A chain of coffee kiosks wants a two-armed barista figure that serves drinks behind glass. Guests should enjoy watching it, so it needs a torso, a friendly head that turns toward them, smooth white surfaces and no visible cables. Each arm picks up a full paper cup from a flat place, carries it level and sets it down.

Coffee gets spilt and staff wipe the figure down daily. Liquid must stay out of the drives, and grease away from the cups. After a stop or a mains failure, an arm must keep holding its cup.

It is a premium product: looks and reliability matter more than price, but not at any cost. A small machine-building workshop makes it. Moulds and dies cannot be paid off at this volume, and one fitter assembles each figure by hand.

The counter has a cut-out below the figure for plugs. Six M5 countersunk screws come with the kiosk, and the counter is drilled to suit.

| Need | Target or limit |
|---|---|
| Volume | 30 a year |
| Fixed footprint | at most 660 × 300 mm |
| Height above the counter, cups level | at most 760 mm |
| Mass | at most 32 kg |
| Cup | paper, 250 ml; rim 80, body under rim 74, foot 55, height 92 mm |
| Payload | 0.5 kg an arm |
| Level reach from arm's root to cup's axis, cup just above the counter | at least 600 mm |
| Half-turn with a full cup | at most 3 s |
| Repeatability at full reach | ±2 mm |
| Head turn | at least 40° each way |
| Supply | 48 V and 24 V DC, 440 W in all |
| Stop | category 1; at rest before the kiosk's relay cuts the brakes' supply at 0.2 s and the motors' at 0.3 s |

**Design reasoning**

## What a full cup asks of an arm

The worst static case is an outstretched arm with 0.5 kg in its hand. I estimate 2.8 kg for the upper arm, 1.8 kg for the forearm and 0.2 kg for the hand.

- Shoulder: 9.81 × (2.8 × 0.14 + 1.8 × 0.39 + 0.2 × 0.61 + 0.5 × 0.685) = 15 N·m.
- Elbow, forearm level: 9.81 × (1.8 × 0.14 + 0.2 × 0.37 + 0.5 × 0.444) = 5.4 N·m.
- Wrist: 9.81 × (0.5 × 0.144 + 0.2 × 0.07) = 0.8 N·m.
- Base: no gravity load, but 2.8 × 0.14² + 1.8 × 0.39² + 0.2 × 0.61² + 0.5 × 0.685² = 0.64 kg·m² to start and stop, or about 0.67 with the turret.

## Reaching the counter from beside the torso

Each arm has a turning base, shoulder, elbow and wrist. The links are 260 and 300 mm long, and the cup hangs 144 mm ahead of the wrist. With the upper arm 17° up and the forearm 13° down, reach is 249 + 292 + 144 = 685 mm, and the cup's foot is 3.5 mm above the counter.

| Choice | Taken | Alternative | Why it loses |
|---|---|---|---|
| Arm's root | own turret, shoulder 150 mm up | shoulders in the torso, 480 mm up | the links span 541 mm at most; dropping 322 mm leaves 435 + 144 = 579 mm of reach |
| Base reduction | belt, then pinion in mesh with a fixed ring | one belt stage | 19.6:1 from 22 teeth needs 432 teeth, a 412 mm pulley in a 204 mm skirt |
| Elbow motor | 120 mm back, by belt | on the axis | a 57 mm square motor blocks the 40 mm hub of the idle bearing |
| Wrist motor | along the forearm, with worm | across it, with planetary gear | motor and driver alone are 50 mm long, and the plates are 48 mm apart; it also needs a brake |
| Skin | sintered shells | moulded shells | twelve different shells would need twelve tools |

The turrets stand 350 mm apart, so that a raised forearm clears the chest. I expect only about 3 mm there with the base on its rear stop, so the gap has to be worked out with sintering error and play; if it closes, the rear swing must shrink.

## Taking a cup without fingers

The hand is an open fork with a 75 mm bore and a 64 mm mouth. The cup tapers from 74 to 55 mm, so it passes the mouth about 47 mm below its rim. The fork then rises until the rim rests on it. A gripper would add a motor and moving joints over the drink.

## Torque, speed and holding

| Joint | Needed | Rated / peak, N·m | Speed | Drive |
|---|---|---|---|---|
| Base | 0.67 × 1.57 / 0.2 = 5.3 N·m to stop in 0.2 s | 10 / 16 | 90°/s | 1.1 N·m stepper, 19.6:1 |
| Shoulder | 15 N·m | 25 / 38 | 60°/s | 1.1 N·m stepper, strain-wave 51:1 |
| Elbow | 5.4 N·m | 10 / 18 | 90°/s | 0.6 N·m stepper, belt 1:1, strain-wave 51:1 |
| Wrist | 0.8 N·m | 2 / 2.6 | 150°/s | 0.4 N·m stepper, worm 30:1, belt 2:1 |
| Neck | 0.9 × 0.07² × 2.1 / 0.1 = 0.1 N·m to start in 0.1 s | 0.5 / 0.7 | 120°/s | 0.4 N·m stepper, belt 2:1 |

Without power, the shoulder's brake holds 0.62 × 51 = 32 N·m and the elbow's, which rides on the forearm, 0.32 × 50 = 16 N·m, before losses. The single-start worm locks itself only if its lead angle is below the friction angle. The base has no brake, as nothing pulls it round once it is at rest.

At the base's peak, the pinion takes 16 / 0.0612 = 261 N along its pitch circle, or 278 N across the teeth. The gear hangs below two bearings 40 mm apart, so the teeth load the lower one with 278 × 62.5 / 40 = 434 N. The turret itself turns on a 60 × 90 mm crossed roller bearing, which takes tipping in one ring.

At the shoulder, the reducer's crossed roller locates the arm and the other side floats in a ball bearing. Two bearings that both located it would fight over the frame's width.

## Frames inside, skin outside

The upper arm is a pair of 4 mm plates, 40 mm over their faces. The forearm's pair straddles it with a 4 mm gap on each side. The skin carries no load. Each shell has one close hole (a chest and a foot shell, bonded together, share one); its other screws lie in slots that point at that hole and absorb sintering error.

| Pieces | Material | Process |
|---|---|---|
| Shells, guards, trays, liners | PA12 | sintered and painted |
| Link and spine plates, cheeks, deck | aluminium 6061-T6 | laser-cut; any seats bored in one set-up |
| Housings, spindles, spacers | aluminium 6061-T6 | turned |
| Base plate | mild steel S235 | laser-cut, tapped, powder-coated |
| Ring gear; pinion shaft | 42CrMo4; C45 | turned and hobbed; pinion teeth hardened |
| Elbow input; wrist shaft and neck post | stainless 420; 303 | turned; input's journals ground |
| Stalk; fork | aluminium 7075-T6; acetal | laser-cut and machined |
| Head bracket | aluminium 5052-H32 | laser-cut and bent |
| Rings, discs, kerbs, visor | acrylic | laser-cut; visor bent hot |

Laser, lathe, mill and sintering need no dedicated moulds. They ask for flat blanks, round bores, and shells split into halves. Motors with drivers, reducers, brakes, bearings, pulleys, belts, switches and sockets are bought.

## Where coffee can get in

Three main gaps must stay open: the wrist's slot, the turret's mouth and the 2 mm under its skirt. Behind the slot, a liner forms a pocket that drains back out. Behind the mouth, a tray leads liquid outside a kerb on the plate. The kerb also keeps grease and belt dust in. The reducers have lip seals, and the arms' drivers have splash covers.

## Wires through turning joints

Eight fine wires rise through each hollow spindle, and a 210 mm free length takes up the 207° swing. At the elbow, a 138 mm loop lies round the brake like a clock spring. The head's wires pass through the hollow neck post. Battery-free encoders count the arm motors' turns, so an arm never has to find home with a full cup.

## Building and servicing it

The plate gets its stop pins first. The arms are then built up one after the other: housing, kerb, bearing and spindle, deck, shoulder, upper arm and forearm, with the wires laid in on the way and the shells last. Torso and head are built on the bench, lowered between the arms and screwed on from below. The base gear is greased yearly with one turret shell off. The base's bearing cartridge lifts out so that a new belt can pass.

## Verdict on each target

| Target | Verdict |
|---|---|
| 30 a year | met: no mould or die; jigs and a bending form for the visor suffice |
| Footprint | met: 600 × 270 mm |
| Height | met: 689 mm at the head; arms reach about 670 mm with the fork level |
| Mass | to be tested: estimate 27 kg |
| Cup and payload | met on rated torque at every arm joint; whether the motors keep it when warm, inside closed shells, has to be tested |
| Reach | met: 685 mm |
| Half-turn | to be tested: with ramps of 0.8 s at each end the drive needs 180 / 90 + 0.8 = 2.8 s, but at full reach 0.685 × 1.57² = 1.7 m/s² and the ramp's 0.685 × 1.57 / 0.8 = 1.3 m/s² together tilt the drink by about 12°, which may spill a full cup; if so, the arm must be drawn in for the turn |
| Repeatability | to be tested; base tooth play alone gives 0.1 / 61.2 × 685 = 1.1 mm in all |
| Head turn | met: 45° each way |
| Power | not shown yet: all drives peaking together would take 403 W for the arms' motors + 43 W for the rest = 446 W, but one shoulder is then held to its rated torque. At its peak, and so at half speed, it draws 1.6 × 48 = 77 W, of which 38 × 0.52 = 20 W moves the arm and 57 W is lost; at rated torque and full speed it draws about 25 × 1.05 + 57 × 25 / 38 = 64 W, which saves 13 W and leaves 433 W. That is only 7 W under the limit, on estimated losses, so the draw has to be measured; if it is too high, more joints must be held to their rated torque |
| Stop | to be tested: 0.67 × 1.57 / 10 = 0.11 s at the base |
| Cup held without power | met at rest for shoulder and elbow, by calculation: the brakes hold 32 and 16 N·m against 15 and 5.4. Not shown for the wrist: the worm's lead angle must come from its maker, and its hold be tested under vibration; a torn wrist belt would still drop the cup, so an interval for changing it must be set from its life. Missed in a swing: if the mains fail, the base has no brake and may coast into its stop, so before release both supplies need a buffer that starts a category 1 stop and feeds it to the end, and a full cup must stay in the fork with the mains cut in mid-swing |
| Spills, grease and daily wiping | to be tested, with the kiosk's own cleaner on paint and acrylic |
| Mounting | met: six holes for the M5 countersunk screws; all three sockets face down |
| Reliability | not shown: the lives of belts, reducers and flexing wires have to be worked out |
| Price | not costed; bought drives and sintered shells need quotes first |

The motion programme must therefore never let both shoulders go above their rated torque at once. It must also keep each arm on its own side of the figure's middle, because their reaches overlap and nothing mechanical prevents a collision. Neither rule is in the model yet. An emergency stop at full reach slows the cup at about 10 m/s², which will spill a full drink. The stop comes first, but the spill stays open: I have to ask the buyer whether lids or a smaller fill would do, and have no answer yet. But hot coffee must not fly at someone who opens the glass in mid-swing. That need is still missed: before release, the kiosk's door needs a lock that lets go only with both arms at rest. The model still lacks both this lock and the supplies' buffer. Still to be worked out with the kiosk's builder are the lock's place on the door, the signal that frees it, and room in the cabinet for buffers that hold at least 440 × 0.3 = 132 J.

design.py (build123d, millimetres) builds the pieces and their assembly, and ends with product, the parts list, where each made piece names the folder of its shop programs. Part 1 of 4:

FILE: design.py
"""Two-armed kiosk barista robot: two four-axis arms, a torso and a turning head on one plate."""

import functools
import math
from bisect import bisect
from itertools import accumulate

from build123d import *


def polar(radius, angle, about=(0, 0)):
    return (about[0] + radius * math.cos(math.radians(angle)), about[1] + radius * math.sin(math.radians(angle)))


def bolt_circle(diameter, count, start=0, about=(0, 0)):
    return [polar(diameter / 2, start + 360 * k / count, about) for k in range(count)]


def bolt_square(pitch, about=(0, 0)):
    return bolt_circle(pitch * math.sqrt(2), 4, 45, about)


# ---------------------------------------------------------------- axes
# The figure faces -X. A link lies along its own X, with its back toward +Y and its joints along Z.
ARM_SPACING = 350  # a raised forearm clears the chest with the base on either stop
SHOULDER_HEIGHT = 150
UPPER_LENGTH = 260
FORE_LENGTH = 300
ELBOW, WRIST = (UPPER_LENGTH, 0), (FORE_LENGTH, 0)
CUP_REACH, FORK_DROP = 144, 66
NECK_TILT = 12
NECK = Pos(20, 0, 505) * Rot(0, -NECK_TILT, 0)

BASE_SWING = (97, 110)  # from straight outward: to the front, where the elbow nears the chest, and to the rear
SHOULDER_RANGE = (15, 83)  # upper arm above the horizontal, between the turret's scoop and its lip
ELBOW_RANGE = (35, 150)  # between the links
WRIST_RANGE = (-40, 80)  # fork above the line of the forearm
NECK_SWING = 45
OVERTRAVEL = 1.5  # from the end of a joint's range to its stop
# side, heading, and the angles of upper arm and forearm above the horizontal
POSES = {"left": (-1, -41, 79, -48.5), "right": (1, 57, 57, -60)}

# ---------------------------------------------------------------- skin
# Rows: place along the body, its two edges, the place of its crown, half its width, fullness toward each edge.
WALL = 2.5
SEAM = 0.1  # each half shell stops this short of the middle, for its paint
TURRET_ROWS = [
    (7, -102, 102, 0, 102, 2, 2),
    (35, -98, 102, 0, 101, 2, 2),
    (65, -97, 102, 0, 99, 2, 2),
    (100, -102, 103, 0, 95, 2.1, 2.2),
    (140, -107, 103, 0, 90, 2.3, 2.5),
    (170, -105, 100, 0, 86, 2.5, 2.8),
    (197, -96, 94, 0, 80, 2.7, 2.8),
    (220, -83, 86, 0, 72, 2.8, 2.8),
]
TURRET_MOUTH = [(-101, 88, 1), (-57, 19, 2), (56, 12, 2), (78, 10, -6), (118, -33, 1), (118, 88, 1)]  # about the shoulder
TURRET_DISH = ((68, 74), (85, 104))  # radius and side distance of the cone round the ring
SCOOP_EDGE, SCOOP_SPAN = [(0, -12.5), (20, -11), (40, -4.5), (55, 6), (66, 18)], (73, 123)  # a land on the scoop's inner edge: side distance and height; from and to
DISH_LAND = 1.5  # of the wall round the ring's opening
TURRET_SCREWS = {(-62, -68): 8, (62, -68): 10}  # place and length of each recessed M4 screw
BARREL = [(80, 0), (78.5, 25), (74, 48), (66.5, 71)]
BARREL_HALF = 77
CHEEK_WAY, CHEEK_WAY_HALF = [polar(r, a) for r, a in ((0, 0), (82, 122), (96, 126), (130, 126), (130, 195), (130, 264))], 63.5
RING_D, CAP_D, ELBOW_DISC_D, WRIST_DISC_D, DISC_T = 110, 42, 66, 35, 2
RING_SEAT, ELBOW_SEAT, WRIST_SEAT = 73.5, 57.5, 47.5
UPPER_ROWS = [
    (-72, -10, 65, 15, 46, 2.4, 2.3),
    (-45, -28, 86, 16, 56, 2.3, 2.5),
    (0, -45, 97, 18, 59, 2.2, 2.8),
    (50, -44, 89, 26, 58, 2.1, 3.2),
    (90, -32, 83, 32, 55, 2.1, 3.3),
    (140, -23, 79, 36, 51, 2.1, 3.3),
    (190, -25, 78, 32, 49, 2.3, 3),
    (225, -35, 81, 16, 49, 2.7, 3),
    (245, -42, 85, 5, 49, 3, 3.1),
    (260, -45, 86, 0, 49, 3.2, 3.2),
]
DOME_EDGE = -5
UPPER_THROAT = [(200, -100), (208, -28), (235, -12), (245, 30), (280, 30), (280, -100)]
UPPER_SCREWS = {(77, 61): 30, (101, 4): 25, (208, 45): 25, (194, -4): 20}
FORE_ROWS = [
    (0, -40, 91, 0, 54, 4, 3.2),
    (30, -22, 91, 16, 53.5, 4, 3.3),
    (65, -4, 89, 34, 51, 3.8, 3.4),
    (110, 4, 83, 43, 46, 3, 3.5),
    (160, 2, 75, 41, 42.5, 2.7, 3.5),
    (205, -9, 66, 31, 41, 2.7, 3.5),
    (240, -26, 59, 18, 42, 2.9, 3.5),
    (270, -42, 56, 7, 44, 3.3, 3.6),
    (295, -49, 62, 3, 46, 3.8, 4.2),
    (314, -51, 68, 2, 46.5, 4.2, 4.6),
    (330, -51, 62, 1, 46.5, 4.6, 4.6),
    (346, -47, 49, 0, 45.5, 4.6, 4.2),
    (358, -33, 33, -1, 42, 3.6, 3.5),
    (365, -19, 16, -2, 29, 2.6, 2.6),
    (367, -5, 1, -2, 5, 2.2, 2.2),
]
HOOD_EDGE = DOME_EDGE + 180 - ELBOW_RANGE[0]  # it reaches the dome even with the elbow folded
FORE_THROAT = [(72, -60), (64, -2), (40, 1), (25, 36), (-20, 36), (-20, -60)]
FORE_SCREWS = {(77, 61): 20, (74, 13): 16, (253, -1): 12}
ELBOW_BOSS = (50, 50.5, 61)  # radius, underside, top
WRIST_BOSS = (35, 42, 51)
WRIST_SLOT, WRIST_POCKET = 15, [(0, 0, 17), (0, -70, 3), (85, -70, 3), (85, 81, 3), (3, 44, 9)]  # width, and outline about the wrist
LINER_WALL, LINER_PLAY, LINER_SETBACK, LINER_COLLARS = 1.3, 0.2, 1, (-16, 9.4)  # the pocket behind the slot
# A drum behind the elbow's bosses closes the throat, and the forearm's plates run in two slits of it
DRUM_R, DRUM_EYE, DRUM_HALF, DRUM_SECTOR = 49, 27, 44.5, (186, 333)
DRUM_SLITS = {"a": 36, "b": 29}  # where each upper shell's share of it begins
GUARD_HALF, GUARD_START = 23, 209
UPPER_LIP = [polar(r, a, ELBOW) for r, a in ((47, 204.5), (70, 206), (70, 215), (47, 215))]
FORE_LIP = [(50.5, 1.6), (50.5, -20), (70, -20), (70, -0.8)]
DRUM_WAY = (2 * FORE_LIP[0][0], 20, 2 * DRUM_HALF + 3.5)  # room for the drum's rims under the forearm's skin, as far as the lip

# The last number leans a section down toward the front.
TORSO_WALL = 3
TORSO_SEAM = 0.25  # its halves stand on the two spine plates, and stop this short of the middle, as the plates' thickness scatters
TORSO_ROWS = [
    (6, -92, 78, -58, 36, 2.5, 2.3, 0),
    (18, -102, 76, -62, 43, 2.7, 2.2, 0),
    (45, -107, 60, -68, 46, 2.8, 2.1, 0),
    (100, -108, 19, -76, 45, 2.8, 1.9, 0.1),
    (160, -115, -26, -87, 44, 2.8, 1.8, 0.25),
    (195, -122, -45, -94, 45, 2.7, 1.9, 0.35),
    (210, -130, -49, -96, 47, 2.4, 1.9, 0.35),
    (230, -132, -50, -97, 49, 2.4, 1.9, 0.3),
    (300, -132, -41, -94, 53, 2.4, 2.1, 0.1),
    (350, -126, -15, -83, 60, 2.3, 2.3, 0),
    (400, -113, 45, -63, 78, 2.3, 2.4, 0),
    (445, -94, 99, -42, 99, 2.3, 2.3, 0),
    (490, -61, 118, -18, 111, 2.3, 2.1, 0),
    (525, -18, 106, 8, 98, 2.2, 1.9, 0),
    (550, 22, 80, 38, 62, 2.1, 1.8, 0),
]
COLLAR_LINE = [(-135, 394), (-98, 434), (-60, 477), (-20, 515), (15, 536), (45, 534), (75, 524), (130, 520)]
COLLAR_WASTE, COLLAR_DEPTH = [(130, 600), (-135, 600)], 9
COLLAR_PLAN = [(110, 0), (96, 47), (58, 76), (25, 81), (-2, 80), (-32, 85), (-60, 76), (-87, 46), (-98, 0)]
SHIN_LINE = [(-135, 203), (-113, 166), (-101, 115), (-98, 60), (-103, 0)]
WAIST = Plane(origin=(-96, 0, 212), z_dir=(-0.35, 0, 1))  # the torso is printed in two lengths, bonded here
WAIST_LAP, WAIST_GLUE = 10, 0.15  # length and glue line of its half lap
TORSO_SCREWS = {(-83, 228): 20, (-80, 388): 45, (85, 464): 35}
FOOT_SCREWS = {(-52, 73): 25, (22, 32): 16}
BOWL_AT, BOWL_R, LINING = (-95, 0, 705), 281, 2
# The lining ends just under the collar, on a line that leaves a land on its edge; seen from the side
INSERT_RIM = [(-110, 422), (-98, 431), (-80, 449), (-57, 474.5), (-33, 499.5), (-9, 518.5), (9, 529.5), (22, 533.5), (34, 531.5), (58, 524), (84, 514.5), (97, 510), (104, 509), (110, 511.5), (120, 520)]
INSERT_DIP = (509.5, 84, -70)  # at the front an arc across it does the same: height of its centre, radius, and where it has run out
SHELL_PLAY = 0.7  # between a painted shell and the insert or visor that it closes round

HEAD_ROWS = [
    (522, -34, -26, -30, 4, 2, 2),
    (525, -54, 2, -28, 26, 2, 2),
    (536, -72, 34, -22, 49, 2, 2),
    (552, -86, 72, -15, 66, 2, 2.1),
    (570, -90, 87, -11, 76, 2, 2.2),
    (598, -92, 101, -11, 79, 2, 2.3),
    (626, -90, 106, -10, 78, 2, 2.3),
    (651, -73, 95, 0, 70, 2, 2.2),
    (671, -50, 73, 6, 54, 2, 2.1),
    (685, -20, 42, 9, 29, 2, 2),
    (689, 5, 15, 10, 4, 2, 2),
]
HEAD_SCREWS = {(-33, 636): 20, (-27, 577): 25, (36, 659): 8}
VISOR_AT, VISOR_R, VISOR_T = (-9.5, 0, 596), 81, 3
VISOR_BEAD = 3  # the frame's rounded edge round the pane
VISOR_INSET = VISOR_BEAD + 0.3
VISOR_RIM, VISOR_WEB = 5.5, 4  # of the frame behind it
VISOR_HALF = [(0, 29), (25, 32), (52, 35), (74, 29), (87, 13), (89, -4), (80, -22), (58, -33), (28, -35), (0, -34)]  # along its outer face
EAR = [(42, 616, 30), (16, 535, 20), (78, 535, 20)]
EAR_FLOOR, EAR_ROUND = Plane(origin=(15, 72, 600), z_dir=(0.32, 1, -0.12)), 10
BARREL_BLEND, SHIN_BLEND, DISH_BLEND, EAR_BLEND = 8, 8, 6, 3
POCKET_D, POCKET_ROUND, BOSS_D = {3: 7, 4: 9}, 2, 13
# A shell's first screw locates it in a close hole. The others lie in slots that point at that one, and take up 0.3% of sintering error
CLOSE, SHELL_GIVE = {3: 3.2, 4: 4.3}, 0.6
TORSO_GIVE = 0.5  # what the torso's slots and pockets have more, for its length and its bonded joint
SHELL_GRIP = {3: 3.2, 4: 4.5}  # how far a shell's screw reaches into the frame
SLANT = 45  # the long shells lie across the sintering chamber's diagonal
CAP_SPIGOT, CAP_T = 36, 3
UPRIGHT = Plane(origin=(0, 0, 0), x_dir=(0, 0, 1), z_dir=(0, 1, 0))  # for rows that rise along Z, with their half toward +Y
UPPER_FACE, FORE_FACE, CARRIER_FACE, HEAD_FACE = 20, 28, 66, 50  # outer faces of the frames, on which the shells' bosses stand
# The halves of a pair are sintered side by side, and meet in a half lap. In the arms, whose screws lie far from the seams, catches hold it shut
LAP, LAP_PLAY, LAP_END, LAP_LEDGE = 3, 0.2, 1, (0.8, 2)  # depth, play across and at its ends; how far the tongue stands proud inside, and its root's length
CATCH_WIDTH = 10
CATCH = [(-0.3, 11), (-0.3, 8), (1, 8), (1, -1.9), (0.3, -2.6), (0.3, -3), (1.3, -5), (2.8, -5), (2.8, 11)]  # from the wall's inner face: its barb hooks 0.5 behind the tongue's root
SEAMS = {  # plane, side of the half that is drawn, how far short of the plane it stops, wall, ends of each lap going anticlockwise, places of the catches
    "turret": (Plane.XY, -1, SEAM, WALL, [((-90, 60), (-102, -137)), ((103, -140), (104, -18))], [(-96, 48), (-105, -30), (-100, -124), (103, -124), (104, -30)]),
    "upper": (Plane.XY, 1, SEAM, WALL, [((347, -5), (-55, 81)), ((-6, -81), (202, -29))], [(345, 12), (260, 86), (145, 79), (-44, 87), (8, -80)]),
    "forearm": (Plane.XY, 1, SEAM, WALL, [((319, 68), (-57, 71)), ((72, -3), (287, -49))], [(30, 91), (170, 73), (280, 58), (275, -44)]),
    "chest": (Plane.XZ, -1, TORSO_SEAM, TORSO_WALL, [((-107, 419), (-133, 214)), ((-50, 242), (117, 508))], []),
    "foot": (Plane.XZ, -1, TORSO_SEAM, TORSO_WALL, [((-131, 196), (-102, 22)), ((79, 9), (-48, 224))], []),
    "head": (Plane.XZ, -1, SEAM, WALL, [((31, 534), (-89, 632)), ((-89, 557), (-2, 524))], []),
}

# ---------------------------------------------------------------- standard sizes
PITCH = {3: 0.5, 4: 0.7, 5: 0.8}
CLEAR = {3: 3.4, 4: 4.5, 5: 5.5}
SUNK_HEAD = 2.24  # ISO 10642, times the thread
HEADS = {"ISO4762": {3: (5.5, 3), 4: (7, 4), 5: (8.5, 5)}, "ISO7380": {3: (5.7, 1.65), 4: (7.6, 2.2), 5: (9.5, 2.75)}}
BEARINGS = {"698": (8, 19, 6), "6900": (10, 22, 6), "F6802": (15, 24, 5), "6803": (17, 26, 5), "6808": (40, 52, 7), "6808NR": (40, 52, 7), "RB6013": (60, 90, 13)}
BEARING_STOPS = {"F6802": (26, 0, 1.1), "6808NR": (54.8, 1.3, 2.15)}  # flange or snap ring: diameter, from, to
# DIN 6885 A by shaft, in the low form on the hollow ones: width, height, length, depth in shaft and in hub.
KEYS = {8: (2, 2, 12, 1.2, 1), 10: (3, 3, 12, 1.8, 1.4), 17: (5, 3, 25, 1.9, 1.2)}
CLIPS = {8: (6, 12, 0.7, 5.3), 10: (8, 16, 1, 6.5)}  # DIN 6799 by shaft: groove, outside, thickness, mouth
DOWEL, CHEEK_DOWEL, DOWEL_HOLE = (6, 10), (4, 12), 7  # ISO 2338 m6, and the depth of a blind hole for them
DOWEL_GIVE = 0.5  # of two dowels in the base plate, the first locates in a reamed hole; the second clocks in a slot that gives this much each way
FLANGE_NUT = (4, 7, 4.7)  # DIN 6923 M4: thread, across flats, height
NEMA23_SIDE, NEMA23_HOLES, NEMA23_PILOT, NEMA23_FLANGE = 57, 47.14, 38.1, 5
NEMA17_SIDE, NEMA17_HOLES, NEMA17_PILOT, NEMA17_LENGTH = 42.3, 31, 22, 38
HTD = {3: (1.2, 0.38, 0.9, 0.3), 5: (1.7, 0.57, 1.6, 0.6)}  # by pitch: the belt's back, height of its cords, radius of a groove and depth of its middle
BELT_WIDTH, PULLEY_WIDTH = 9, 13
LEAD_IN, SLIP, FLAT = 0.5, 0.02, 0.5  # chamfer, play of a sliding fit, depth of a set screw's flat
SEAT_GRIP = 0.01  # interference of a pressed outer ring: N7
KEY_GRIP = 0.02  # of a key in its seat: P9, as an e8 slot mill cuts it
JOURNAL_PLAY = 0.01  # of a journal that slides into its bearing: g6
END_FLOAT, HUB_FLOAT = 0.2, 0.5  # of a shaft between two bearings, and of a hub in the idle one of a joint
CLAMP_GAP = 0.2  # a seat ends this short of the crossed roller's face, so that the screws clamp the ring
PILOT_DEPTH = 2
TAKE_UP = 2  # a motor slides this far each way in its slots: inward to take its belt, outward to tension it
PILOT_PLAY = 0.3  # of a motor's pilot in a laser-cut hole
CENTRE = [(0, 0)]

# ---------------------------------------------------------------- base joint, with Z up from the counter
PLATE = (270, 600, 5)
PLATE_CORNER, PLATE_EDGE = 30, 0.5  # radius, and the chamfer that breaks its upper edge
PLATE_MOUNTS = [polar(108, side * a, (0, side * ARM_SPACING / 2)) for side in (-1, 1) for a in (15, 90, 195)]  # round each skirt, for the countersunk M5 that come with the kiosk's counter
KERB = (194, 188, 5)  # outside, bore, height
SOCKET_THREAD, SOCKET_LENGTH, SOCKET_HEAD, SOCKET_NUT, PLUG_WAY = (16, 1), 14, (19, 4), (19, 3.5), 27
HOLDER_BOLTS, HOLDER_EAR, HOLDER_D, HOLDER_Z, HOLDER_PLAY, HOLDER_THREAD = bolt_circle(100, 2), 7, 35, (0.5, 14), 0.5, 9
MAST = [(-16, 14), (-10, 14), (-10, 22), (-2.2, 30), (-2.2, 39), (-7, 39), (-7, 37), (-5.5, 37), (-5.5, 32), (-7, 32), (-16, 23)]
MAST_WIDTH, MAST_TIE = 6, 34.5
HOUSING_FLANGE, HOUSING_D, HOUSING_TOP = (164, 10), 108, 22
HOUSING_BOLTS, HOUSING_DOWELS = bolt_circle(150, 6), bolt_circle(150, 2, 30)
HOME_CAM, HOME_GROOVE = (139, 14), (10, 3.5, 115)  # diameter and top; width, depth and sweep
SLEW_Z = 9
GEAR_MODULE, GEAR_TEETH, PINION_TEETH, BACKLASH = 0.8, 153, 17, 0.05
GEAR_Z, GEAR_BOLTS, GEAR_THREAD = (15, 26), bolt_circle(99, 6, 30), 10
SPINDLE_BORE, SPINDLE_FLANGE, SLEEVE_D = 38, 68, 66
SHIELD_GAP = 0.5  # the ring gear roofs the crossed roller, this far from its inner ring and from the sleeve
DECK_Z, DECK_T, DECK_R, DECK_AT, DECK_RECESS = 40, 8, 94, (3, 0), 2
DECK_WAY, PULLEY_WAY = 19, 26
SPINDLE_TOP = DECK_Z + DECK_RECESS - CLAMP_GAP
COUNTER_ANGLE, BASE_BELT_WAY = 155.5, -70
COUNTER_AT = polar(GEAR_MODULE * (GEAR_TEETH + PINION_TEETH) / 2, COUNTER_ANGLE)
BASE_MOTOR_AT = polar(54.1, BASE_BELT_WAY, COUNTER_AT)  # a 216 mm belt apart
SLIDE_T, SLIDE_EAR, SLIDE_BOLTS = 4, 8, [(-33, 15), (-79, -18), (-5, -34)]
SPINDLE_BOLTS, SPINDLE_THREAD = bolt_circle(49, 6, 55), 12
CARTRIDGE_D, CARTRIDGE_LENGTH = 27, 46  # lifted out of its seat, it lets the pinion aside for a new belt to pass
CARTRIDGE_FLANGE, CARTRIDGE_CIRCLE = (40, 5), 33.5
BASE_BELT_Z = DECK_Z - PULLEY_WIDTH
PINION_KEY = BASE_BELT_Z + PULLEY_WIDTH / 2
STOP_PINS = {"Base stop pin": (10, 20, 5), "Shoulder stop pin": (10, 7, 5), "Elbow stop pin": (8, 7, 4), "Neck stop pin": (8, 18, 4)}  # diameter, length, thread
BASE_STOP_R = 88
PIN_TO_PIN = math.degrees(STOP_PINS["Base stop pin"][0] / BASE_STOP_R)
BASE_SWITCH_R, BASE_SWITCH_ANGLE = 66, -27
BASE_SWITCH_AT = polar(BASE_SWITCH_R, BASE_SWITCH_ANGLE)
HOME_GROOVE_START = BASE_SWITCH_ANGLE + math.degrees(HOME_GROOVE[0] / 2 / BASE_SWITCH_R)
TRAY_BACK, TRAY_HEIGHT, TRAY_WALL, TRAY_FALL, TRAY_PLAY = 12, 12, 1.5, 2, 0.5
TRAY_SPOUT, TRAY_NOSE = (8, 28), (1.5, 12)  # from and to along Y; how far its drip nose stands out from the deck, and hangs down
TRAY_BOLTS, TRAY_BOSS, TRAY_CHIMNEY = [(40, 8), (62, 40)], 9, 12
TRAY_TIES, TRAY_SHELF = {"switch": (19, -30, 0)}, (12, 18, 2)  # place and way of a cable tie
SWITCH_THREAD, SWITCH_GAP, SWITCH_NUT = (5, 0.5), 0.6, 2.5  # the gap is set by the thread, and the nut locks it
SWITCHES = {"Home switch": 25, "Base switch": 38}  # each sees metal on one side of its joint's home only

# ---------------------------------------------------------------- shoulder, about its axis, with Y up
DECK_TOP = DECK_Z + DECK_T - SHOULDER_HEIGHT
CHEEK_T, DRIVE_CHEEK_Z, IDLE_CHEEK_Z = 8, -35.5, 54
CHEEK_TOE, DRIVE_HEEL, IDLE_HEEL = 43, (-41, DECK_TOP), (-45, DECK_TOP - DECK_T - 3)
CHEEK_FEET, CHEEK_PINS = (-36, -16, 16, 36), (-26, 26)
EDGE_BOLTS, IDLE_BOLTS, IDLE_PINS = ([(x, DECK_TOP - DECK_T / 2) for x in row] for row in ((-30, 20), (-20, 29), (-39, 37)))
EDGE_THREAD = 11
CHEEK_TIES = {"rise": (-30, -58, 155)}
CLIP_R, CLIP_ANGLES = 33, {"back": 180, "top": 90}
P_CLIP = (4, 1, 8, 7)  # bore, wall, width, and from the screw to the loop
TIE_HOLE, TIE_SPAN = 4, 9
CARRIER_T = 4
CARRIER_HALF = [(62, -113, 6), (68.5, -61.5, 5), (55.5, -61.5, 5), (46, -96, 10)]
# Strain-wave units: outside, fixed ring's width, length, output ring, pilot, bolt circles of fixed and output ring, cam.
REDUCERS = {20: (90, 17, 28.5, 70, 58, 84, 62, 50), 17: (80, 15, 24, 60, 60, 74, 54, 42)}
REDUCER_SPIGOT, CAM_HUB = 1.5, 17.5
OLDHAM_D, OLDHAM_Z, OLDHAM_STEM, OLDHAM_DOG = 26, (-16.5, -12.5), 13, (5, 1.5)  # cross ring of the shoulder's wave generator; width and height of its dogs
OLDHAM_FLOAT = 0.3  # so far its cam may lie off the motor's shaft
OLDHAM_END_PLAY = 0.2  # between the cam and the hub's retaining ring
REDUCER_RATIO = 51  # 50:1 gear set, driving from its circular spline
SHOULDER_FIXED, SHOULDER_OUTPUT = (bolt_circle(REDUCERS[20][k], 6, 50) for k in (5, 6))
SEAL, SEAL_FLANGE, SEAL_LEDGE = (8, 15, 3), (44, 4), (12, 1)
ARM_Z, ARM_T = 64, 5
TUBE_R, TUBE_ANGLES, TUBE_LOBE, IDLE_HUB = 54, (-35, 55, 85), 9, 24
TUBES = [polar(TUBE_R, a) for a in TUBE_ANGLES]
TUBE_D, TUBE_PILOT, TUBE_SEAT, TUBE_THREAD, TUBE_FLATS, STUD = 14, (8, 3.5), 1.5, 16, (16, 26), (25, 10)
SPACER_D, SPACER_THREAD = 12, 14
SHOULDER_STOPS, SHOULDER_SWITCH_AT = [polar(39, a) for a in (-53.4, 201.4)], polar(38, 20)
BIG_MOTOR, SHORT_MOTOR, MOTOR_BRAKE, MOTOR_SHAFT, MOTOR_KEY = 52, 41, 15, 21, 14

# ---------------------------------------------------------------- upper arm and elbow
LINK_T = 4
UPPER_GAP = UPPER_FACE - LINK_T
ELBOW_BELT_WAY = 163
ELBOW_MOTOR_AT = polar(120, ELBOW_BELT_WAY, ELBOW)  # a 312 mm belt from the elbow
ELBOW_STOPS, ELBOW_SWITCH_AT = [polar(47, a, ELBOW) for a in (27.2, 169.8)], polar(47, 44, ELBOW)
ELBOW_FIXED, ELBOW_OUTPUT = bolt_circle(REDUCERS[17][5], 6, 50, ELBOW), bolt_circle(REDUCERS[17][6], 6, 50)
UPPER_SPACERS = [(190, 60)]
UPPER_OUTLINE = [(*TUBES[0], TUBE_LOBE), (92, -34, -24), (211, -22, -8), (*ELBOW, 42), (*ELBOW_STOPS[0], 7), (*ELBOW_SWITCH_AT, 7), (188, 62, 10), (77, 62, 10), (*TUBES[2], TUBE_LOBE), (0, 0, -43)]
UPPER_TIES = {"root": (82, 18, 75), "switch": (233, 46, -10)}
UPPER_WAY_AT, UPPER_WAY = (193, 38), 13
ELBOW_HOUSING_Z, IDLE_BEARING_Z, ELBOW_BELT_Z = -1, FORE_FACE - LINK_T - BEARING_STOPS["6808NR"][2], 30
ELBOW_PILOT, INPUT_BEARINGS, INPUT_ENDS, INPUT_KEY = 43, (9, 24), (-43, 46), -12
INPUT_COLLAR = (ELBOW_HOUSING_Z - REDUCER_SPIGOT, INPUT_BEARINGS[0])
INPUT_FLATS = [(-44, -31.5), (29.5, 47)]  # for the D-bores of brake and pulley
INPUT_CLIPS = (ELBOW_HOUSING_Z + 4 - REDUCERS[17][2] - CLIPS[8][2] - 0.05, ELBOW_BELT_Z + PULLEY_WIDTH + END_FLOAT)  # behind wave generator and pulley
BRAKE_D, BRAKE_T, BRAKE_LUG, BRAKE_BOLTS = 48, 14, 8, bolt_circle(41, 3, 20)
BRAKE_FLANGE, BRAKE_DRAIN = (50, 13, 2), (-45, 30, 4)  # outside, bore, thickness; way, reach, width
# Two P-clips at one height hold the wrist's cable, which lies round the brake like a clock spring, clear of the plates: screw, and way to the loop.
UPPER_CLIP, FORE_CLIP, CLIP_EAR = (212, 19, -55), (21, 35.5, -100), 5
CLIP_STANDOFF = FORE_FACE + BRAKE_FLANGE[2] - UPPER_FACE
SLINGER = (7.5, 1.5)  # an O-ring that throws what passes the seal into the drain
GUARD_BOLTS, GUARD_BOLT_Z, GUARD_RIB, GUARD_SEAT, GUARD_THREAD = (245, 305), 11, (10, 32), DRUM_R - 2, 7

# ---------------------------------------------------------------- forearm and wrist
FORE_GAP = FORE_FACE - LINK_T
WRIST_STOPS = [polar(38, angle) for angle in (-60, 100)]  # two of the spacers stop the stalk
FORE_SPACERS, SPACER_SEAT, SPACER_LOBE = [(98, 62)] + [(FORE_LENGTH + x, y) for x, y in WRIST_STOPS], 2, 9
WRIST_SWITCH_AT = polar(30, 73, WRIST)
FORE_OUTLINE = [(0, 0, 33), (56, -11, -15), (135, -46, -60), (165, -87, -100), (*FORE_SPACERS[1], SPACER_LOBE), (*WRIST_SWITCH_AT, 7), (*FORE_SPACERS[2], SPACER_LOBE), (268, 87, -40), (*FORE_SPACERS[0], SPACER_LOBE), (77, 61, 7), (75, 35.5, -6)]
FORE_CLIP_LOBE = [(31, 35.5, -4), (*FORE_CLIP[:2], CLIP_EAR), (11, 36.5, -4)]
FORE_TAIL = [(*polar(reach, 186 + aside), r) for reach, aside, r in ((39, -15, -4), (47, 0, 6), (39, 15, -4))] + [(0, 0, 33)]  # meets the elbow's stops and its switch
FORE_TIES = {"root": (52, 19, -15), "mid": (196, 31, 0), "end": (262, 20, 0)}
FORE_WAY, FORE_WINDOW = (107, 35, 38, 20), (137, 37, 80, 24)  # place, length and width
WRIST_BELT_WAY, WRIST_BELT_Z = 168, 9.5
WORM_OUTPUT = polar(104.2, WRIST_BELT_WAY, WRIST)  # a 330 mm belt from the wrist
# The worm gearbox, from the middle of its NEMA 17 flange: body, flange, output shaft, and four M4 in its side.
WORM_BOX, WORM_FLANGE, WORM_SHAFT, WORM_HOLES, WORM_THREAD = (42, 52, 23), 5, (24, -15), [(x, y) for x in (12, 36) for y in (-16, 10)], 7
WORM_STANDOFF = 10
WRIST_MOTOR_AT = (WORM_OUTPUT[0] - WORM_SHAFT[0], WORM_OUTPUT[1] - WORM_SHAFT[1], WORM_STANDOFF + WORM_BOX[2] / 2 - FORE_GAP)
WORM_FEET = [(WRIST_MOTOR_AT[0] + x, WRIST_MOTOR_AT[1] + y) for x, y in WORM_HOLES]
WRIST_SHAFT_D, WRIST_BORE, WRIST_KEY, WRIST_SHOULDER = 17, 9, 7, FORE_GAP - BEARING_STOPS["F6802"][2]
STALK_T = 10
STALK_OUTLINE = [(0, 0, 15), (17.5, -10, -4), (42.5, -10, -4), (67, -74, 3), (99, -76, 1), (99, -73, 1), (71.5, -68.5, -3.5), (43.5, 0, 6), (17.5, 10, -4)]

# ---------------------------------------------------------------- fork and cup
FORK_D, FORK_BORE, FORK_MOUTH, FORK_TIP, FORK_T = 87, 75, 64, 23, 11
FORK_BLOCK, FORK_GROOVE, FORK_PLAY, FORK_BOLTS = (71, 24), 5, 0.5, (79, 95)
FORK_LUG = (6, 1)  # under each tip: length and depth
CUP_RIM, CUP_FOOT, CUP_HEIGHT, CUP_BEAD = 80, 55, 92, 3

# ---------------------------------------------------------------- spine, neck and head
FOOT_BLOCK, FOOT_FLANGE, FOOT_BLOCK_AT = (68, 30), (56, 12), -40
FOOT_BOLTS, FOOT_DOWELS, FOOT_SIDE_BOLTS = [(x, y) for x in (-27, 27) for y in (-22, 22)], bolt_circle(50, 2), [(x, 22) for x in (-27, 27)]
SPINE_FOOT = PLATE[2] + FOOT_FLANGE[1]
SPINE_OUTLINE = [(-84, SPINE_FOOT, 3), (32, SPINE_FOOT, 3), (31, 40, 8), (-40, 52, 20), (-66, 200, 60), (-64, 315, 60), (-20, 372, 60), (62, 432, 30), (98, 462, 6), (87, 475, 6), (45, 450, 30), (5, 438, 10), (-92, 396, 14), (-112, 290, 80)]
SPINE_SPACERS = [(-78, 150), (-92, 275), (-50, 388)]
SPINE_TIES = {"shin": (-62, 105, 100), "waist": (-78, 205, 95), "chest": (-77, 305, 75), "collar": (-22, 394, 30)}
NECK_BLOCK, NECK_BLOCK_X, NECK_SIDE_BOLTS = (-82, -62), (-34, 26), (-18, 18)  # along the neck, and across it
INSERT_SCREW, INSERT_PAD = (-28, 0), 14
POST_D, POST_BORE, POST_FOOT, POST_TOP, NECK_COVER_D = 20, 11, -80, 95, 26
POST_FLAT, POST_SHOULDER, POST_KEY = (-76, -68), 48, 51
NECK_STOP_R, NECK_STOP_T, NECK_STOP_PLAY = 29, 4, 0.5
BRACKET_Z, BRACKET_T, BRACKET_BEND = 66, 3, 3
HUB_Z, HUB_D, HUB_FLANGE, HUB_BOLTS = (65, 91), 32, (47, 3), bolt_circle(39.5, 3)
NECK_MOTOR_AT = (47.4, 0)  # a 168 mm belt from the neck
SIDE_FLANGE_AT, SIDE_FLANGE_HALF = (-6, HEAD_FACE - BRACKET_T - BRACKET_BEND), 33
SIDE_FLANGE = [(33, 0, 0), (33, 6, 2), (39, 14, 3), (39, 52, 10), (63, 69, 5), (58, 80, 5), (-24, 74, 6), (-33, 52, 10), (-33, 0, 0)]
HEAD_TIES = {"head": (-20, 68, 0)}  # on the left flange
EYE_FLANGE_AT, EYE_FLANGE_HALF, EYE_SPLAY, EYE_BEND = (-60.5, 29), 22, 27.5, 101
EYE_RISE, EYE_ROLL, EYE_WINDOW = 33.5, 5.5, (24, 34)
EYE_BOARD, EYE_HOLES, EYE_PITCH, EYE_PLUG = (42, 42), [(17, 17), (-17, -17)], 4.5, (0, 0)
VISOR_FOOT, VISOR_FOOT_AT, VISOR_BOLTS = (36, 14, 9), (-52, 0), [(-54, 0), (-41, 0)]
HEAD_BOARD, HEAD_BOARD_AT = (62, 46), (1, 37)
HEAD_BOARD_HOLES = [(x, y) for x in (-27, 27) for y in (-19, 19)]
BOARD_T, BOARD_CORNER, STANDOFF = 1.6, 3, 8
STANDOFFS = {"Standoff": (3, 5, STANDOFF, 4, 6), "Clip standoff": (3, 5, CLIP_STANDOFF, 4, 6), "Gearbox standoff": (4, 7, WORM_STANDOFF, 6, 7)}  # thread, across flats, length, stud, depth

# ---------------------------------------------------------------- sockets of the drivers
DRIVER_BACK, DRIVER_EAR, WIEGAND = 4, (42.5, 38), (6, 15, 5)
COVER_DEPTH, COVER_WALL, COVER_WINDOW = 7.5, 1.2, 37
COVER_HUMPS = {NEMA23_SIDE: (-5, 20, 28, 13.2), NEMA17_SIDE: (0, 9, 18, 10.5)}  # over turn counter and capacitors: place, length, width, depth
ARM_PLUG, WRIST_PLUG, HEAD_PLUG = ("Micro-Fit 2x4", 12.9, 6.9, 6), ("Micro-Fit 2x3", 9.9, 6.9, 6), ("Micro-Fit 2x2", 6.9, 6.9, 6)  # kind, width, height, depth
PLUGS = {"home": ("JST PH 3", 7.8, 4.5, 4.5), "brake": ("JST PH 2", 5.8, 4.5, 4.5)}
DRIVER_SOCKETS = {  # the edge that a socket faces and its place along it, or the face that it stands on and its place and angle there
    "base": {"in": (-90, -8), "out": ("back", (-20, -9, 90)), "home": (0, 12)},
    "shoulder": {"in": ("front", (-36, 9.5, 90)), "out": ("front", (-36, -9.5, 90)), "home": (90, -12)},  # beside the motor, with the latches outward
    "elbow": {"in": (180, 0), "out": (0, -12), "brake": (0, -1), "home": (0, 10)},
    "wrist": {"in": ("back", (-11, -5, 0)), "home": ("back", (-11, 6, 0))},
    "neck": {"in": ("back", (-10, 6, 0)), "out": ("back", (-10, -6, 0))},
}

# ---------------------------------------------------------------- drives
PAYLOAD, WORM_RATIO = 0.5, 30  # the single-start worm locks itself, and holds the cup without power
# Teeth, pitch, bore, length of the hub, flanges, keyway (or else a D-bore). A motor's pulley has no flanges, so that it slides into its belt.
PULLEYS = {
    "Pulley 16": (16, 5, 8, 6, False, False),
    "Wrist pulley 32": (32, 5, 17, 4.3, True, True),
    "Neck pulley 16": (16, 3, 5, 0, False, False),
    "Pulley 22": (22, 3, 8, 6, False, False),
    "Motor pulley 24": (24, 3, 8, 6, False, False),
    "Pulley 24": (24, 3, 8, 0, True, False),
    "Pulley 32": (32, 3, 17, 0, True, True),
    "Pulley 48": (48, 3, 10, 0, True, True),
}
# Length, the two pulleys, and newtons in each strand: over half the pull at peak torque, so that no strand goes slack.
BELTS = {
    "Base belt": (216, "Pulley 22", "Pulley 48", 42),  # it pulls 48 N at rated torque and 78 N at peak
    "Elbow belt": (312, "Motor pulley 24", "Pulley 24", 28),  # 24 and 44 N
    "Wrist belt": (330, "Pulley 16", "Wrist pulley 32", 60),  # 79 and 102 N
    "Neck belt": (168, "Neck pulley 16", "Pulley 32", 24),  # 33 and 46 N
}
MOTORS = {  # stator, rotor, and the length to the driver
    "base": ("Base stator", "Base rotor", BIG_MOTOR),
    "shoulder": ("Shoulder stator", "Shoulder rotor", BIG_MOTOR + MOTOR_BRAKE),
    "elbow": ("Elbow stator", "Elbow rotor", SHORT_MOTOR),
    "wrist": ("Wrist stator", "Worm rotor", NEMA17_LENGTH),
    "neck": ("Neck stator", "Neck rotor", NEMA17_LENGTH),
}
# At the joint: N m rated (up to full speed) and peak (up to half of it), degrees a second, brake.
RATINGS = {"base": (10, 16, 90, False), "shoulder": (25, 38, 60, True), "elbow": (10, 18, 90, True), "wrist": (2, 2.6, 150, False), "neck": (0.5, 0.7, 120, False)}


# ================================================================ sketches and features
def around(circles, plane=Plane.XY):
    """The outline that runs anticlockwise round circles (x, y, r) and along their tangents; a negative r is a hollow."""
    spans = []
    for (xa, ya, ra), (xb, yb, rb) in zip(circles, circles[1:] + circles[:1]):
        side = math.degrees(math.atan2(yb - ya, xb - xa) - math.acos((ra - rb) / math.hypot(xb - xa, yb - ya)))
        spans.append((polar(ra, side, (xa, ya)), polar(rb, side, (xb, yb))))
    with BuildSketch(plane) as outline:
        with BuildLine():
            for (start, end), (onward, _) in zip(spans, spans[1:] + spans[:1]):
                TangentArc(end, onward, tangent=Line(start, end) % 1)
        make_face()
    return outline.sketch


def polygon(points, plane=Plane.XY):
    if sum(a[0] * b[1] - a[1] * b[0] for a, b in zip(points, points[1:] + points[:1])) < 0:
        points = points[::-1]
    with BuildSketch(plane) as outline:
        Polygon(*points, align=None)
    return outline.sketch


def cornered(corners):
    """An anticlockwise polygon of (x, y, r), with each corner rounded to its r."""
    with BuildSketch() as outline:
        Polygon(*[corner[:2] for corner in corners], align=None)
        for x, y, radius in corners:
            if radius:
                fillet(outline.vertices().sort_by_distance((x, y, 0))[0], radius)
    return outline.sketch


def turn(profile, mode=Mode.ADD):
    """Revolves a profile of (radius, z) about Z."""
    revolve(polygon(profile, Plane.XZ), Axis.Z, mode=mode)


def rounds(points, diameter, z0, z1, mode=Mode.ADD, plane=Plane.XY):
    with Locations(plane.offset((z0 + z1) / 2)), Locations(*points):
        Cylinder(diameter / 2, abs(z1 - z0), mode=mode)


def holes(points, diameter, z0, z1, plane=Plane.XY):
    rounds(points, diameter, z0, z1, Mode.SUBTRACT, plane)


def seat(spot, diameter, mouth, floor):
    """A bore from its mouth to its floor, with a lead-in."""
    radius, inward = diameter / 2, math.copysign(LEAD_IN, floor - mouth)
    profile = polygon([(0, mouth), (radius + LEAD_IN, mouth), (radius, mouth + inward), (radius, floor), (0, floor)], Plane.XZ)
    revolve(Pos(spot) * profile, Axis((*spot, 0), (0, 0, 1)), mode=Mode.SUBTRACT)


def sunk(points, size, mouth, far):
    """Clearance holes, countersunk for ISO 10642."""
    radius, rim = CLEAR[size] / 2, SUNK_HEAD * size / 2
    profile = polygon([(0, mouth), (rim, mouth), (radius, mouth + math.copysign(rim - radius, far - mouth)), (radius, far), (0, far)], Plane.XZ)
    for spot in points:
        revolve(Pos(spot) * profile, Axis((*spot, 0), (0, 0, 1)), mode=Mode.SUBTRACT)


def tapped(points, size, mouth, depth, plane=Plane.XY):
    """Blind threads, drilled three pitches deeper."""
    holes(points, size, mouth, mouth + depth, plane)
    holes(points, size - PITCH[size], mouth, mouth + depth + math.copysign(3 * PITCH[size], depth), plane)


def flat(diameter, z0, z1):
    """A flat toward +X on a shaft along Z."""
    with Locations((diameter / 2 - FLAT, 0, z0)):
        Box(FLAT + 0.2, diameter, z1 - z0, align=(Align.MIN, Align.CENTER, Align.MIN), mode=Mode.SUBTRACT)


def d_bore(shaft):
    """The section of a hub's bore for a shaft with a flat."""
    with BuildSketch() as bore:
        Circle((shaft + SLIP) / 2)
        split(bisect_by=Plane.YZ.offset(shaft / 2 - FLAT + SLIP), keep=Keep.BOTTOM)
    return bore.sketch


def key_floor(shaft, z):
    """The floor of a key's seat toward +X on a shaft along Z."""
    return Plane(origin=(shaft / 2 - KEYS[shaft][3], 0, z), x_dir=(0, 0, 1), z_dir=(1, 0, 0))


def key_top(shaft):
    return shaft / 2 - KEYS[shaft][3] + KEYS[shaft][1]


def key_outline(shaft, plane=Plane.XY, grip=0):
    with BuildSketch(plane) as outline:
        SlotOverall(KEYS[shaft][2], KEYS[shaft][0] - grip)
    return outline.sketch


def key_seat(shaft, z):
    extrude(key_outline(shaft, key_floor(shaft, z), KEY_GRIP), shaft / 2, mode=Mode.SUBTRACT)


def keyed_bore(shaft, z0, z1):
    """A hub's bore, with its keyway toward +X."""
    holes(CENTRE, shaft + SLIP, z0, z1)
    with Locations((0, 0, z0)):
        Box(shaft / 2 + KEYS[shaft][4], KEYS[shaft][0], z1 - z0, align=(Align.MIN, Align.CENTER, Align.MIN), mode=Mode.SUBTRACT)


def clip_groove(shaft, z):
    floor, top = CLIPS[shaft][0] / 2, z + CLIPS[shaft][2] + 0.05
    turn([(floor, z), (shaft, z), (shaft, top), (floor, top)], Mode.SUBTRACT)


def slots(points, width, way):
    """Slots along a belt, in which its motor slides."""
    with BuildSketch() as openings, Locations(*points):
        SlotCenterToCenter(2 * TAKE_UP, width, rotation=way)
    return openings.sketch


def arc_slot(radius, start, sweep, width, z=0):
    with BuildSketch(Plane.XY.offset(z)) as opening:
        with BuildLine(mode=Mode.PRIVATE):
            middle = CenterArc((0, 0), radius, start, sweep)
        SlotArc(middle, width)
    return opening.sketch


def tie_holes(ties):
    """Two holes for each cable tie, with a bridge between them."""
    return [polar(TIE_SPAN / 2, way + side, (x, y)) for x, y, way in ties.values() for side in (-90, 90)]


def gear_outline(teeth, z):
    """Involute teeth of 20 degrees, one of them on +X."""
    pitch = GEAR_MODULE * teeth / 2
    base, root, tip = pitch * math.cos(math.radians(20)), pitch - 1.25 * GEAR_MODULE, pitch + GEAR_MODULE
    involute = lambda r: math.tan(angle := math.acos(min(base / r, 1))) - angle
    half = lambda r: math.degrees(math.pi / 2 / teeth - BACKLASH / 2 / pitch + involute(pitch) - involute(r))
    with BuildLine() as tooth:
        for side in (-1, 1):
            ThreePointArc(*[polar(r, side * half(r)) for r in (max(base, root), pitch, tip)])
            if base > root:
                Line(polar(root, side * half(root)), polar(base, side * half(base)))
        Line(polar(tip, -half(tip)), polar(tip, half(tip)))
        Line(polar(root, half(root)), polar(root, 360 / teeth - half(root)))
    outline = Face(Wire([edge.rotate(Axis.Z, 360 * k / teeth) for k in range(teeth) for edge in tooth.edges()]))
    return Pos(0, 0, z) * (outline if outline.normal_at().Z > 0 else -outline)


# ================================================================ skin
def even(rows, count):
    """Rows at even steps on smooth curves through the given ones."""
    run = [0, *accumulate(math.hypot(b[0] - a[0], max(abs(b[k] - a[k]) for k in (1, 2, 4))) for a, b in zip(rows, rows[1:]))]
    curves = [Edge.make_spline([Vector(s, v) for s, v in zip(run, column)], parameters=run).geom_adaptor() for column in zip(*rows)]
    return [[curve.Value(run[-1] * k / (count - 1)).Y() for curve in curves] for k in range(count)]


def section(x, y0, y1, crown, half, n0, n1, lean=0, steps=8):
    """Points of half a section across X: from edge y0 over the crown to edge y1."""
    quarters = []
    for edge, n in ((y0, n0), (y1, n1)):
        rays = [polar(1, k / 2) for k in range(181)]
        fine = [Vector(lean * (edge - crown) * c, (edge - crown) * c, half * s) / (c**n + s**n) ** (1 / n) for c, s in rays]
        run = [0, *accumulate((b - a).length for a, b in zip(fine, fine[1:]))]
        spots = [(min(bisect(run, s := run[-1] * k / steps), 180) - 1, s) for k in range(steps + 1)]
        quarters.append([Vector(x, crown) + fine[i] + (fine[i + 1] - fine[i]) * ((s - run[i]) / (run[i + 1] - run[i])) for i, s in spots])
    return quarters[0] + quarters[1][-2::-1]


@functools.cache
def net(rows, count):
    return [section(*row) for row in even(rows, count)]


def body(rows, wall=0, at=Plane.XY, count=30):
    """The +Z half of a smooth body and a little more, lofted through the rows; with a wall, the room inside it."""
    grid, rims = net(tuple(rows), count), []
    for i, row in enumerate(grid):
        before, after, points = grid[max(i - 1, 0)], grid[min(i + 1, count - 1)], []
        for j, point in enumerate(row):
            across = row[j + 1] - row[j - 1] if 0 < j < len(row) - 1 else Vector(0, 0, -1 if j else 1)
            points.append(point - (after[j] - before[j]).cross(across).normalized() * wall)
        if i in (0, count - 1):  # a narrow end is closed by the wall, a wide one stays open
            closed = (row[-1] - row[0]).length < 20
            points = [Vector(row[0].X + (-wall if i else wall) * closed, p.Y, p.Z) for p in points]
        beyond = [Vector(p.X, p.Y, -p.Z) for p in points]
        points = beyond[3:0:-1] + points + beyond[-2:-5:-1]
        arch, keel = Edge.make_spline(points, parameters=list(range(len(points)))), beyond[len(row) // 2]
        rims.append(at * Wire([arch, Edge.make_line(points[-1], keel), Edge.make_line(keel, points[0])]))
    return Solid.make_loft(rims)


def bosses(screws, face, plane=Plane.XY):
    """Takes the screw bosses out of a shell's room, from the frame's face outward."""
    holes(screws, BOSS_D, face, math.copysign(130, face), plane)


def pockets(shell, screws, face, plane=Plane.XY, size=4, more=0):
    """A hole or slot, and a pocket with a rounded mouth, for each screw."""
    way, (datum, *others) = math.copysign(1, face), screws
    wider = {spot: 0 if spot == datum else more for spot in screws}
    for spot, length in screws.items():
        holes([spot], POCKET_D[size] + 2 * wider[spot], face + way * (length - SHELL_GRIP[size]), way * 130, plane)
    with BuildSketch(plane.offset(face)) as openings:
        with Locations(datum):
            Circle(CLOSE[size] / 2)
        for x, y in others:
            with Locations((x, y)):
                SlotCenterToCenter(2 * SHELL_GIVE + more, CLOSE[size] + more, rotation=math.degrees(math.atan2(y - datum[1], x - datum[0])))
    extrude(openings.sketch, way * 130, mode=Mode.SUBTRACT)
    for spot in screws:
        axis, pocket = Axis(plane.from_local_coords(spot), plane.z_dir * way), POCKET_D[size] + 2 * wider[spot]
        wall = next(f for f in shell.faces().filter_by(GeomType.CYLINDER) if f.radius == pocket / 2 and (f.center() - axis.position).cross(axis.direction).length < pocket)
        floor = wall.edges().filter_by(GeomType.CIRCLE).sort_by(axis)[0]
        fillet([e for e in wall.edges() if e.geom_type != GeomType.LINE and not e.is_same(floor)], POCKET_ROUND - wider[spot])


@functools.cache
def seam_rims(half, seam):
    """Points a millimetre apart, anticlockwise round each face that a half turns to its mate."""
    (plane, _, short, *_), rims = SEAMS[seam], []
    for face in plane.to_local_coords(half).faces().filter_by(Plane.XY).filter_by_position(Axis.Z, -2 * short, 2 * short):
        outline = face.outer_wire()
        steps = round(outline.length)
        rim = [Vector(p.X, p.Y) for p in outline.positions([k / steps for k in range(steps)])]
        rims.append(rim if sum(a.cross(b).Z for a, b in zip(rim, rim[1:] + rim[:1])) > 0 else rim[::-1])
    return rims


def seam_edge(half, seam, *ends):
    """Each point of the skin's edge from one end to the other, with the way inward."""
    rim = min(seam_rims(half, seam), key=lambda points: min((p - ends[0]).length for p in points))
    first, final = (min(range(len(rim)), key=lambda k: (rim[k] - end).length) for end in ends)
    steps = range(first - len(rim), first + (final - first) % len(rim) + 1 - len(rim))
    return [(rim[k], Vector(0, 0, 1).cross(rim[k + 1] - rim[(k - 1) % len(rim)]).normalized()) for k in steps]

def seam_strip(edge, depths, plane):
    """A strip along the seam, between two depths under the skin."""
    with BuildSketch(plane) as strip:
        with BuildLine():
            near, far = ([place + inward * depth for place, inward in edge[:-2:4] + edge[-1:]] for depth in depths)
            Spline(near)
            Line(near[-1], far[-1])
            Spline(far[::-1])
            Line(far[0], near[0])
        make_face()
    return strip.sketch


def tongued(half, seam):
    (plane, way, _, wall, laps, _), (proud, root) = SEAMS[seam], LAP_LEDGE
    with BuildPart() as shell:
        add(half)
        for ends in laps:
            edge = seam_edge(half, seam, *ends)[LAP_END:-LAP_END]
            extrude(seam_strip(edge, (wall / 2 + LAP_PLAY, wall + proud), plane.offset(way * root)), LAP + root, dir=plane.z_dir * -way)
    return shell.part


def rebated(half, seam):
    plane, way, short, wall, laps, catches = SEAMS[seam]
    with BuildPart() as shell:
        add(half)
        for ends in laps:
            extrude(seam_strip(seam_edge(half, seam, *ends), (wall / 2, 2 * wall), plane), LAP + 2 * short, dir=plane.z_dir * way, mode=Mode.SUBTRACT)
        if catches:
            seats = [seam_edge(half, seam, spot, spot)[0] for spot in catches]
            sections = [plane * polygon(CATCH, Plane(place + inward * wall, inward, inward.cross(Vector(0, 0, way)))).face() for place, inward in seats]
            extrude(sections, CATCH_WIDTH / 2, both=True)
    return shell.part


def blend(shell, kind, radius):
    """Rounds the crease where the lofted skin meets a face of that kind."""
    faces = shell.faces()
    skin = faces.filter_by(GeomType.BSPLINE).edges()
    fillet([edge for edge in faces.filter_by(kind).edges() if any(edge.is_same(other) for other in skin)], radius)


def barrel(grow=0):
    """Half the section of the shoulder barrel, grown in radius only."""
    with BuildSketch(Plane.XZ) as profile:
        with BuildLine():
            side = [(r + grow, z) for r, z in BARREL]
            Spline(*side, tangents=((0, 1), (-0.45, 1)))
            Polyline(side[-1], (0, side[-1][1]), (0, -5), (side[0][0], -5), side[0])
        make_face()
    return profile.sketch


def bead(foot, top, disc_d, seat, under, flare):
    """Half the section of the raised rim round a disc: it rises from foot (radius, z) toward flare."""
    inner = disc_d / 2 + 0.3
    with BuildSketch(Plane.XZ) as profile:
        with BuildLine():
            Spline(foot, (inner + 3, top), tangents=(flare, (-1, 0)))
            TangentArc((inner + 3, top), (inner, top - 1.2), tangent=(-1, 0))
            Polyline((inner, top - 1.2), (inner, seat), (0, seat), (0, under), foot)
        make_face()
    return profile.sketch


def beyond_line(points, closing, drop=0):
    """What a curve in the side view cuts away."""
    with BuildSketch(Plane.XZ.shift_origin((0, 0, -drop))) as waste:
        with BuildLine():
            Spline(*points)
            Polyline(points[-1], *closing, points[0])
        make_face()
    return waste.sketch


@functools.cache
def turret_half():
    """About the shoulder, with Y up."""
    rising = Plane(origin=(0, -SHOULDER_HEIGHT, 0), x_dir=(0, 1, 0), z_dir=(0, 0, -1))
    (r0, z0), (r1, z1) = TURRET_DISH
    with BuildPart() as shell:
        add(body(TURRET_ROWS, at=rising))
        split(bisect_by=Plane.XY.offset(-SEAM), keep=Keep.BOTTOM)
        dish = polygon([(0, -z0), (r0, -z0), (r1, -z1), (0, -z1)], Plane.YZ)
        revolve(dish, Axis.Z, mode=Mode.SUBTRACT)
        fillet(shell.faces().filter_by(GeomType.BSPLINE).sort_by(SortBy.AREA)[-1].inner_wires()[0].edges(), DISH_BLEND)
        with BuildPart(mode=Mode.SUBTRACT):
            add(body(TURRET_ROWS, WALL, rising))
            turn([(0, DISH_LAND - z0), (r0 + 1.5 * WALL, DISH_LAND - z0), (r0 + 1.5 * WALL, -z0), (r1 + 1.5 * WALL, -z1), (0, -z1)], Mode.SUBTRACT)
            bosses(TURRET_SCREWS, -CARRIER_FACE)
        turn([(0, 12 - z0), (r0 + 5, 12 - z0), (r0 + 0.3, 2 - z0), (r0 + 0.3, -z1), (0, -z1)], Mode.SUBTRACT)
        extrude(around(TURRET_MOUTH), -120, mode=Mode.SUBTRACT)
        with BuildSketch(Plane(origin=(SCOOP_SPAN[0], 0, 0), x_dir=(0, 0, -1), z_dir=(1, 0, 0))):
            with BuildLine():
                Spline(*SCOOP_EDGE)
                Polyline(SCOOP_EDGE[-1], (0, SCOOP_EDGE[-1][1]), SCOOP_EDGE[0])
            make_face()
        extrude(amount=SCOOP_SPAN[1] - SCOOP_SPAN[0], mode=Mode.SUBTRACT)
        pockets(shell, TURRET_SCREWS, -CARRIER_FACE)
    return shell.part


def make_turret_shell_a():
    return rebated(turret_half(), "turret")


def make_turret_shell_b():
    return mirror(tongued(turret_half(), "turret"), Plane.XY)


@functools.cache
def upper_half():
    with BuildPart() as shell:
        add(body(UPPER_ROWS))
        revolve(barrel().rotate(Axis.Z, 200), Axis.Z)
        split(bisect_by=Plane.XY.offset(SEAM))
        blend(shell, GeomType.REVOLUTION, BARREL_BLEND)
        with BuildPart(mode=Mode.SUBTRACT):
            add(body(UPPER_ROWS, WALL))
            revolve(barrel(-WALL).rotate(Axis.Z, 200), Axis.Z)
            bosses(UPPER_SCREWS, UPPER_FACE)
            extrude(polygon(UPPER_LIP), 80, mode=Mode.SUBTRACT)
        extrude(polygon(CHEEK_WAY), CHEEK_WAY_HALF, mode=Mode.SUBTRACT)  # beyond the cheeks, the barrel's rim runs all round
        extrude(polygon(UPPER_THROAT), 80, mode=Mode.SUBTRACT)  # way out for the forearm's plates
        revolve(shell.faces().sort_by(Axis.X)[-1], Axis((*ELBOW, 0), (0, 0, -1)), 90 - DOME_EDGE)
        revolve(bead(BARREL[-1], BARREL_HALF, RING_D, RING_SEAT, BARREL[-1][1], (-0.45, 1)).rotate(Axis.Z, 200), Axis.Z)
        pockets(shell, UPPER_SCREWS, UPPER_FACE)
    return shell.part


def upper_shell(half, lapped):
    (start, end), inner, under = DRUM_SECTOR, DRUM_R - WALL, DRUM_HALF - WALL
    spoke, axis = Plane(Pos(ELBOW) * Rot(90, start, 0)), Axis((*ELBOW, 0), (0, 0, 1))
    with BuildPart() as shell:
        revolve(polygon([(inner, DRUM_SLITS[half]), (DRUM_R, DRUM_SLITS[half]), (DRUM_R, under), (inner, under)], spoke), axis, end - start)
        revolve(polygon([(DRUM_EYE, under), (DRUM_R, under), (DRUM_R, DRUM_HALF), (DRUM_EYE, DRUM_HALF + 2)], spoke), axis, 360 - start)
        add(lapped(upper_half(), "upper"))
    return shell.part.rotate(Axis.Z, SLANT, transform=True)


def make_upper_shell_b():
    return upper_shell("b", tongued)


def make_upper_shell_a():
    return mirror(upper_shell("a", rebated), Plane.XY)


def wrist_pocket(grow=0):
    return around([(FORE_LENGTH + x, y, r + grow) for x, y, r in WRIST_POCKET])


@functools.cache
def forearm_half():
    with BuildPart() as shell:
        add(body(FORE_ROWS, count=40))
        split(bisect_by=Plane.XY.offset(SEAM))
        radius, under, top = WRIST_BOSS
        revolve(Pos(WRIST) * bead((radius, under), top, WRIST_DISC_D, WRIST_SEAT, under, (-1, 0.35)), Axis((*WRIST, 0), (0, 0, 1)))
        with BuildPart(mode=Mode.SUBTRACT):
            add(body(FORE_ROWS, WALL, count=40))
            bosses(FORE_SCREWS, FORE_FACE)
            extrude(polygon(FORE_LIP), 80, mode=Mode.SUBTRACT)
        extrude(polygon(FORE_THROAT), 80, mode=Mode.SUBTRACT)
        Box(*DRUM_WAY, mode=Mode.SUBTRACT)
        revolve(shell.faces().sort_by(Axis.X)[0], Axis.Z, HOOD_EDGE - 90)
        radius, under, top = ELBOW_BOSS
        revolve(bead((radius, under), top, ELBOW_DISC_D, ELBOW_SEAT, under, (-1, 1.2)).rotate(Axis.Z, 250), Axis.Z)
        extrude(wrist_pocket(LINER_WALL + LINER_PLAY), WRIST_SLOT / 2, mode=Mode.SUBTRACT)
        pockets(shell, FORE_SCREWS, FORE_FACE)
    return shell.part


def make_forearm_shell_b():
    return tongued(forearm_half(), "forearm").rotate(Axis.Z, SLANT, transform=True)


def make_forearm_shell_a():
    return mirror(rebated(forearm_half(), "forearm").rotate(Axis.Z, SLANT, transform=True), Plane.XY)


def make_wrist_liner():
    """A pocket round the stalk that is open only to the slot: a spill runs out again, and belt dust stays in. Its sleeves sit on the two stops,
    and its collars, packed with NSF H1 grease, close round the shaft and the pulley's hub."""
    half, stops, reach = WRIST_SLOT / 2 - LINER_PLAY, FORE_SPACERS[1:], FORE_GAP - LINER_PLAY / 2
    bores = [(stops, SPACER_D, -reach, reach), ([WRIST_SWITCH_AT], SWITCH_THREAD[0], LINER_COLLARS[0], 0)]
    bores += [([WRIST], WRIST_SHAFT_D + hub + 2 * LINER_PLAY, end, 0) for hub, end in zip((3, 9), LINER_COLLARS)]
    with BuildPart() as liner:
        add(body(FORE_ROWS, LINER_SETBACK, count=40))
        extrude(wrist_pocket(LINER_WALL), half, mode=Mode.INTERSECT)
        mirror(about=Plane.XY)
        for spots, diameter, *ends in bores:
            rounds(spots, diameter + 2 * (LINER_PLAY + LINER_WALL), *ends)
        extrude(wrist_pocket(), half - LINER_WALL, both=True, mode=Mode.SUBTRACT)
        for spots, diameter, *ends in bores:
            holes(spots, diameter + 2 * LINER_PLAY, *ends)
    return liner.part


def guard_spokes():
    """A plane across each of the guard's screws, through the elbow's axis."""
    return [Plane(origin=(0, 0, GUARD_BOLT_Z), x_dir=(0, 0, 1), z_dir=polar(1, angle)) for angle in GUARD_BOLTS]


def make_elbow_guard():
    """The middle of the drum, between the forearm's plates; its ribs stand on the elbow housing."""
    inner = DRUM_R - WALL
    with BuildPart() as guard:
        wall = polygon([(inner, -GUARD_HALF), (DRUM_R, -GUARD_HALF), (DRUM_R, GUARD_HALF), (inner, GUARD_HALF)], Plane(Rot(90, GUARD_START, 0)))
        revolve(wall, Axis.Z, DRUM_SECTOR[1] - GUARD_START)
        with Locations(*[Rot(0, 0, angle) for angle in GUARD_BOLTS]):
            Box(inner + 1, *GUARD_RIB, align=(Align.MIN, Align.CENTER, Align.CENTER))
        holes(CENTRE, REDUCERS[17][0], -GUARD_HALF, GUARD_HALF)
        for spoke in guard_spokes():
            holes(CENTRE, CLEAR[3], 0, DRUM_R, spoke)
            holes(CENTRE, POCKET_D[3], GUARD_SEAT, DRUM_R + 1, spoke)
    return guard.part


def disc(diameter, bore=0):
    with BuildPart() as plate:
        with BuildSketch():
            Circle(diameter / 2)
            if bore:
                Circle(bore / 2, mode=Mode.SUBTRACT)
        extrude(amount=DISC_T)
    return plate.part


def make_shoulder_ring():
    return disc(RING_D, CAP_SPIGOT + 0.4)
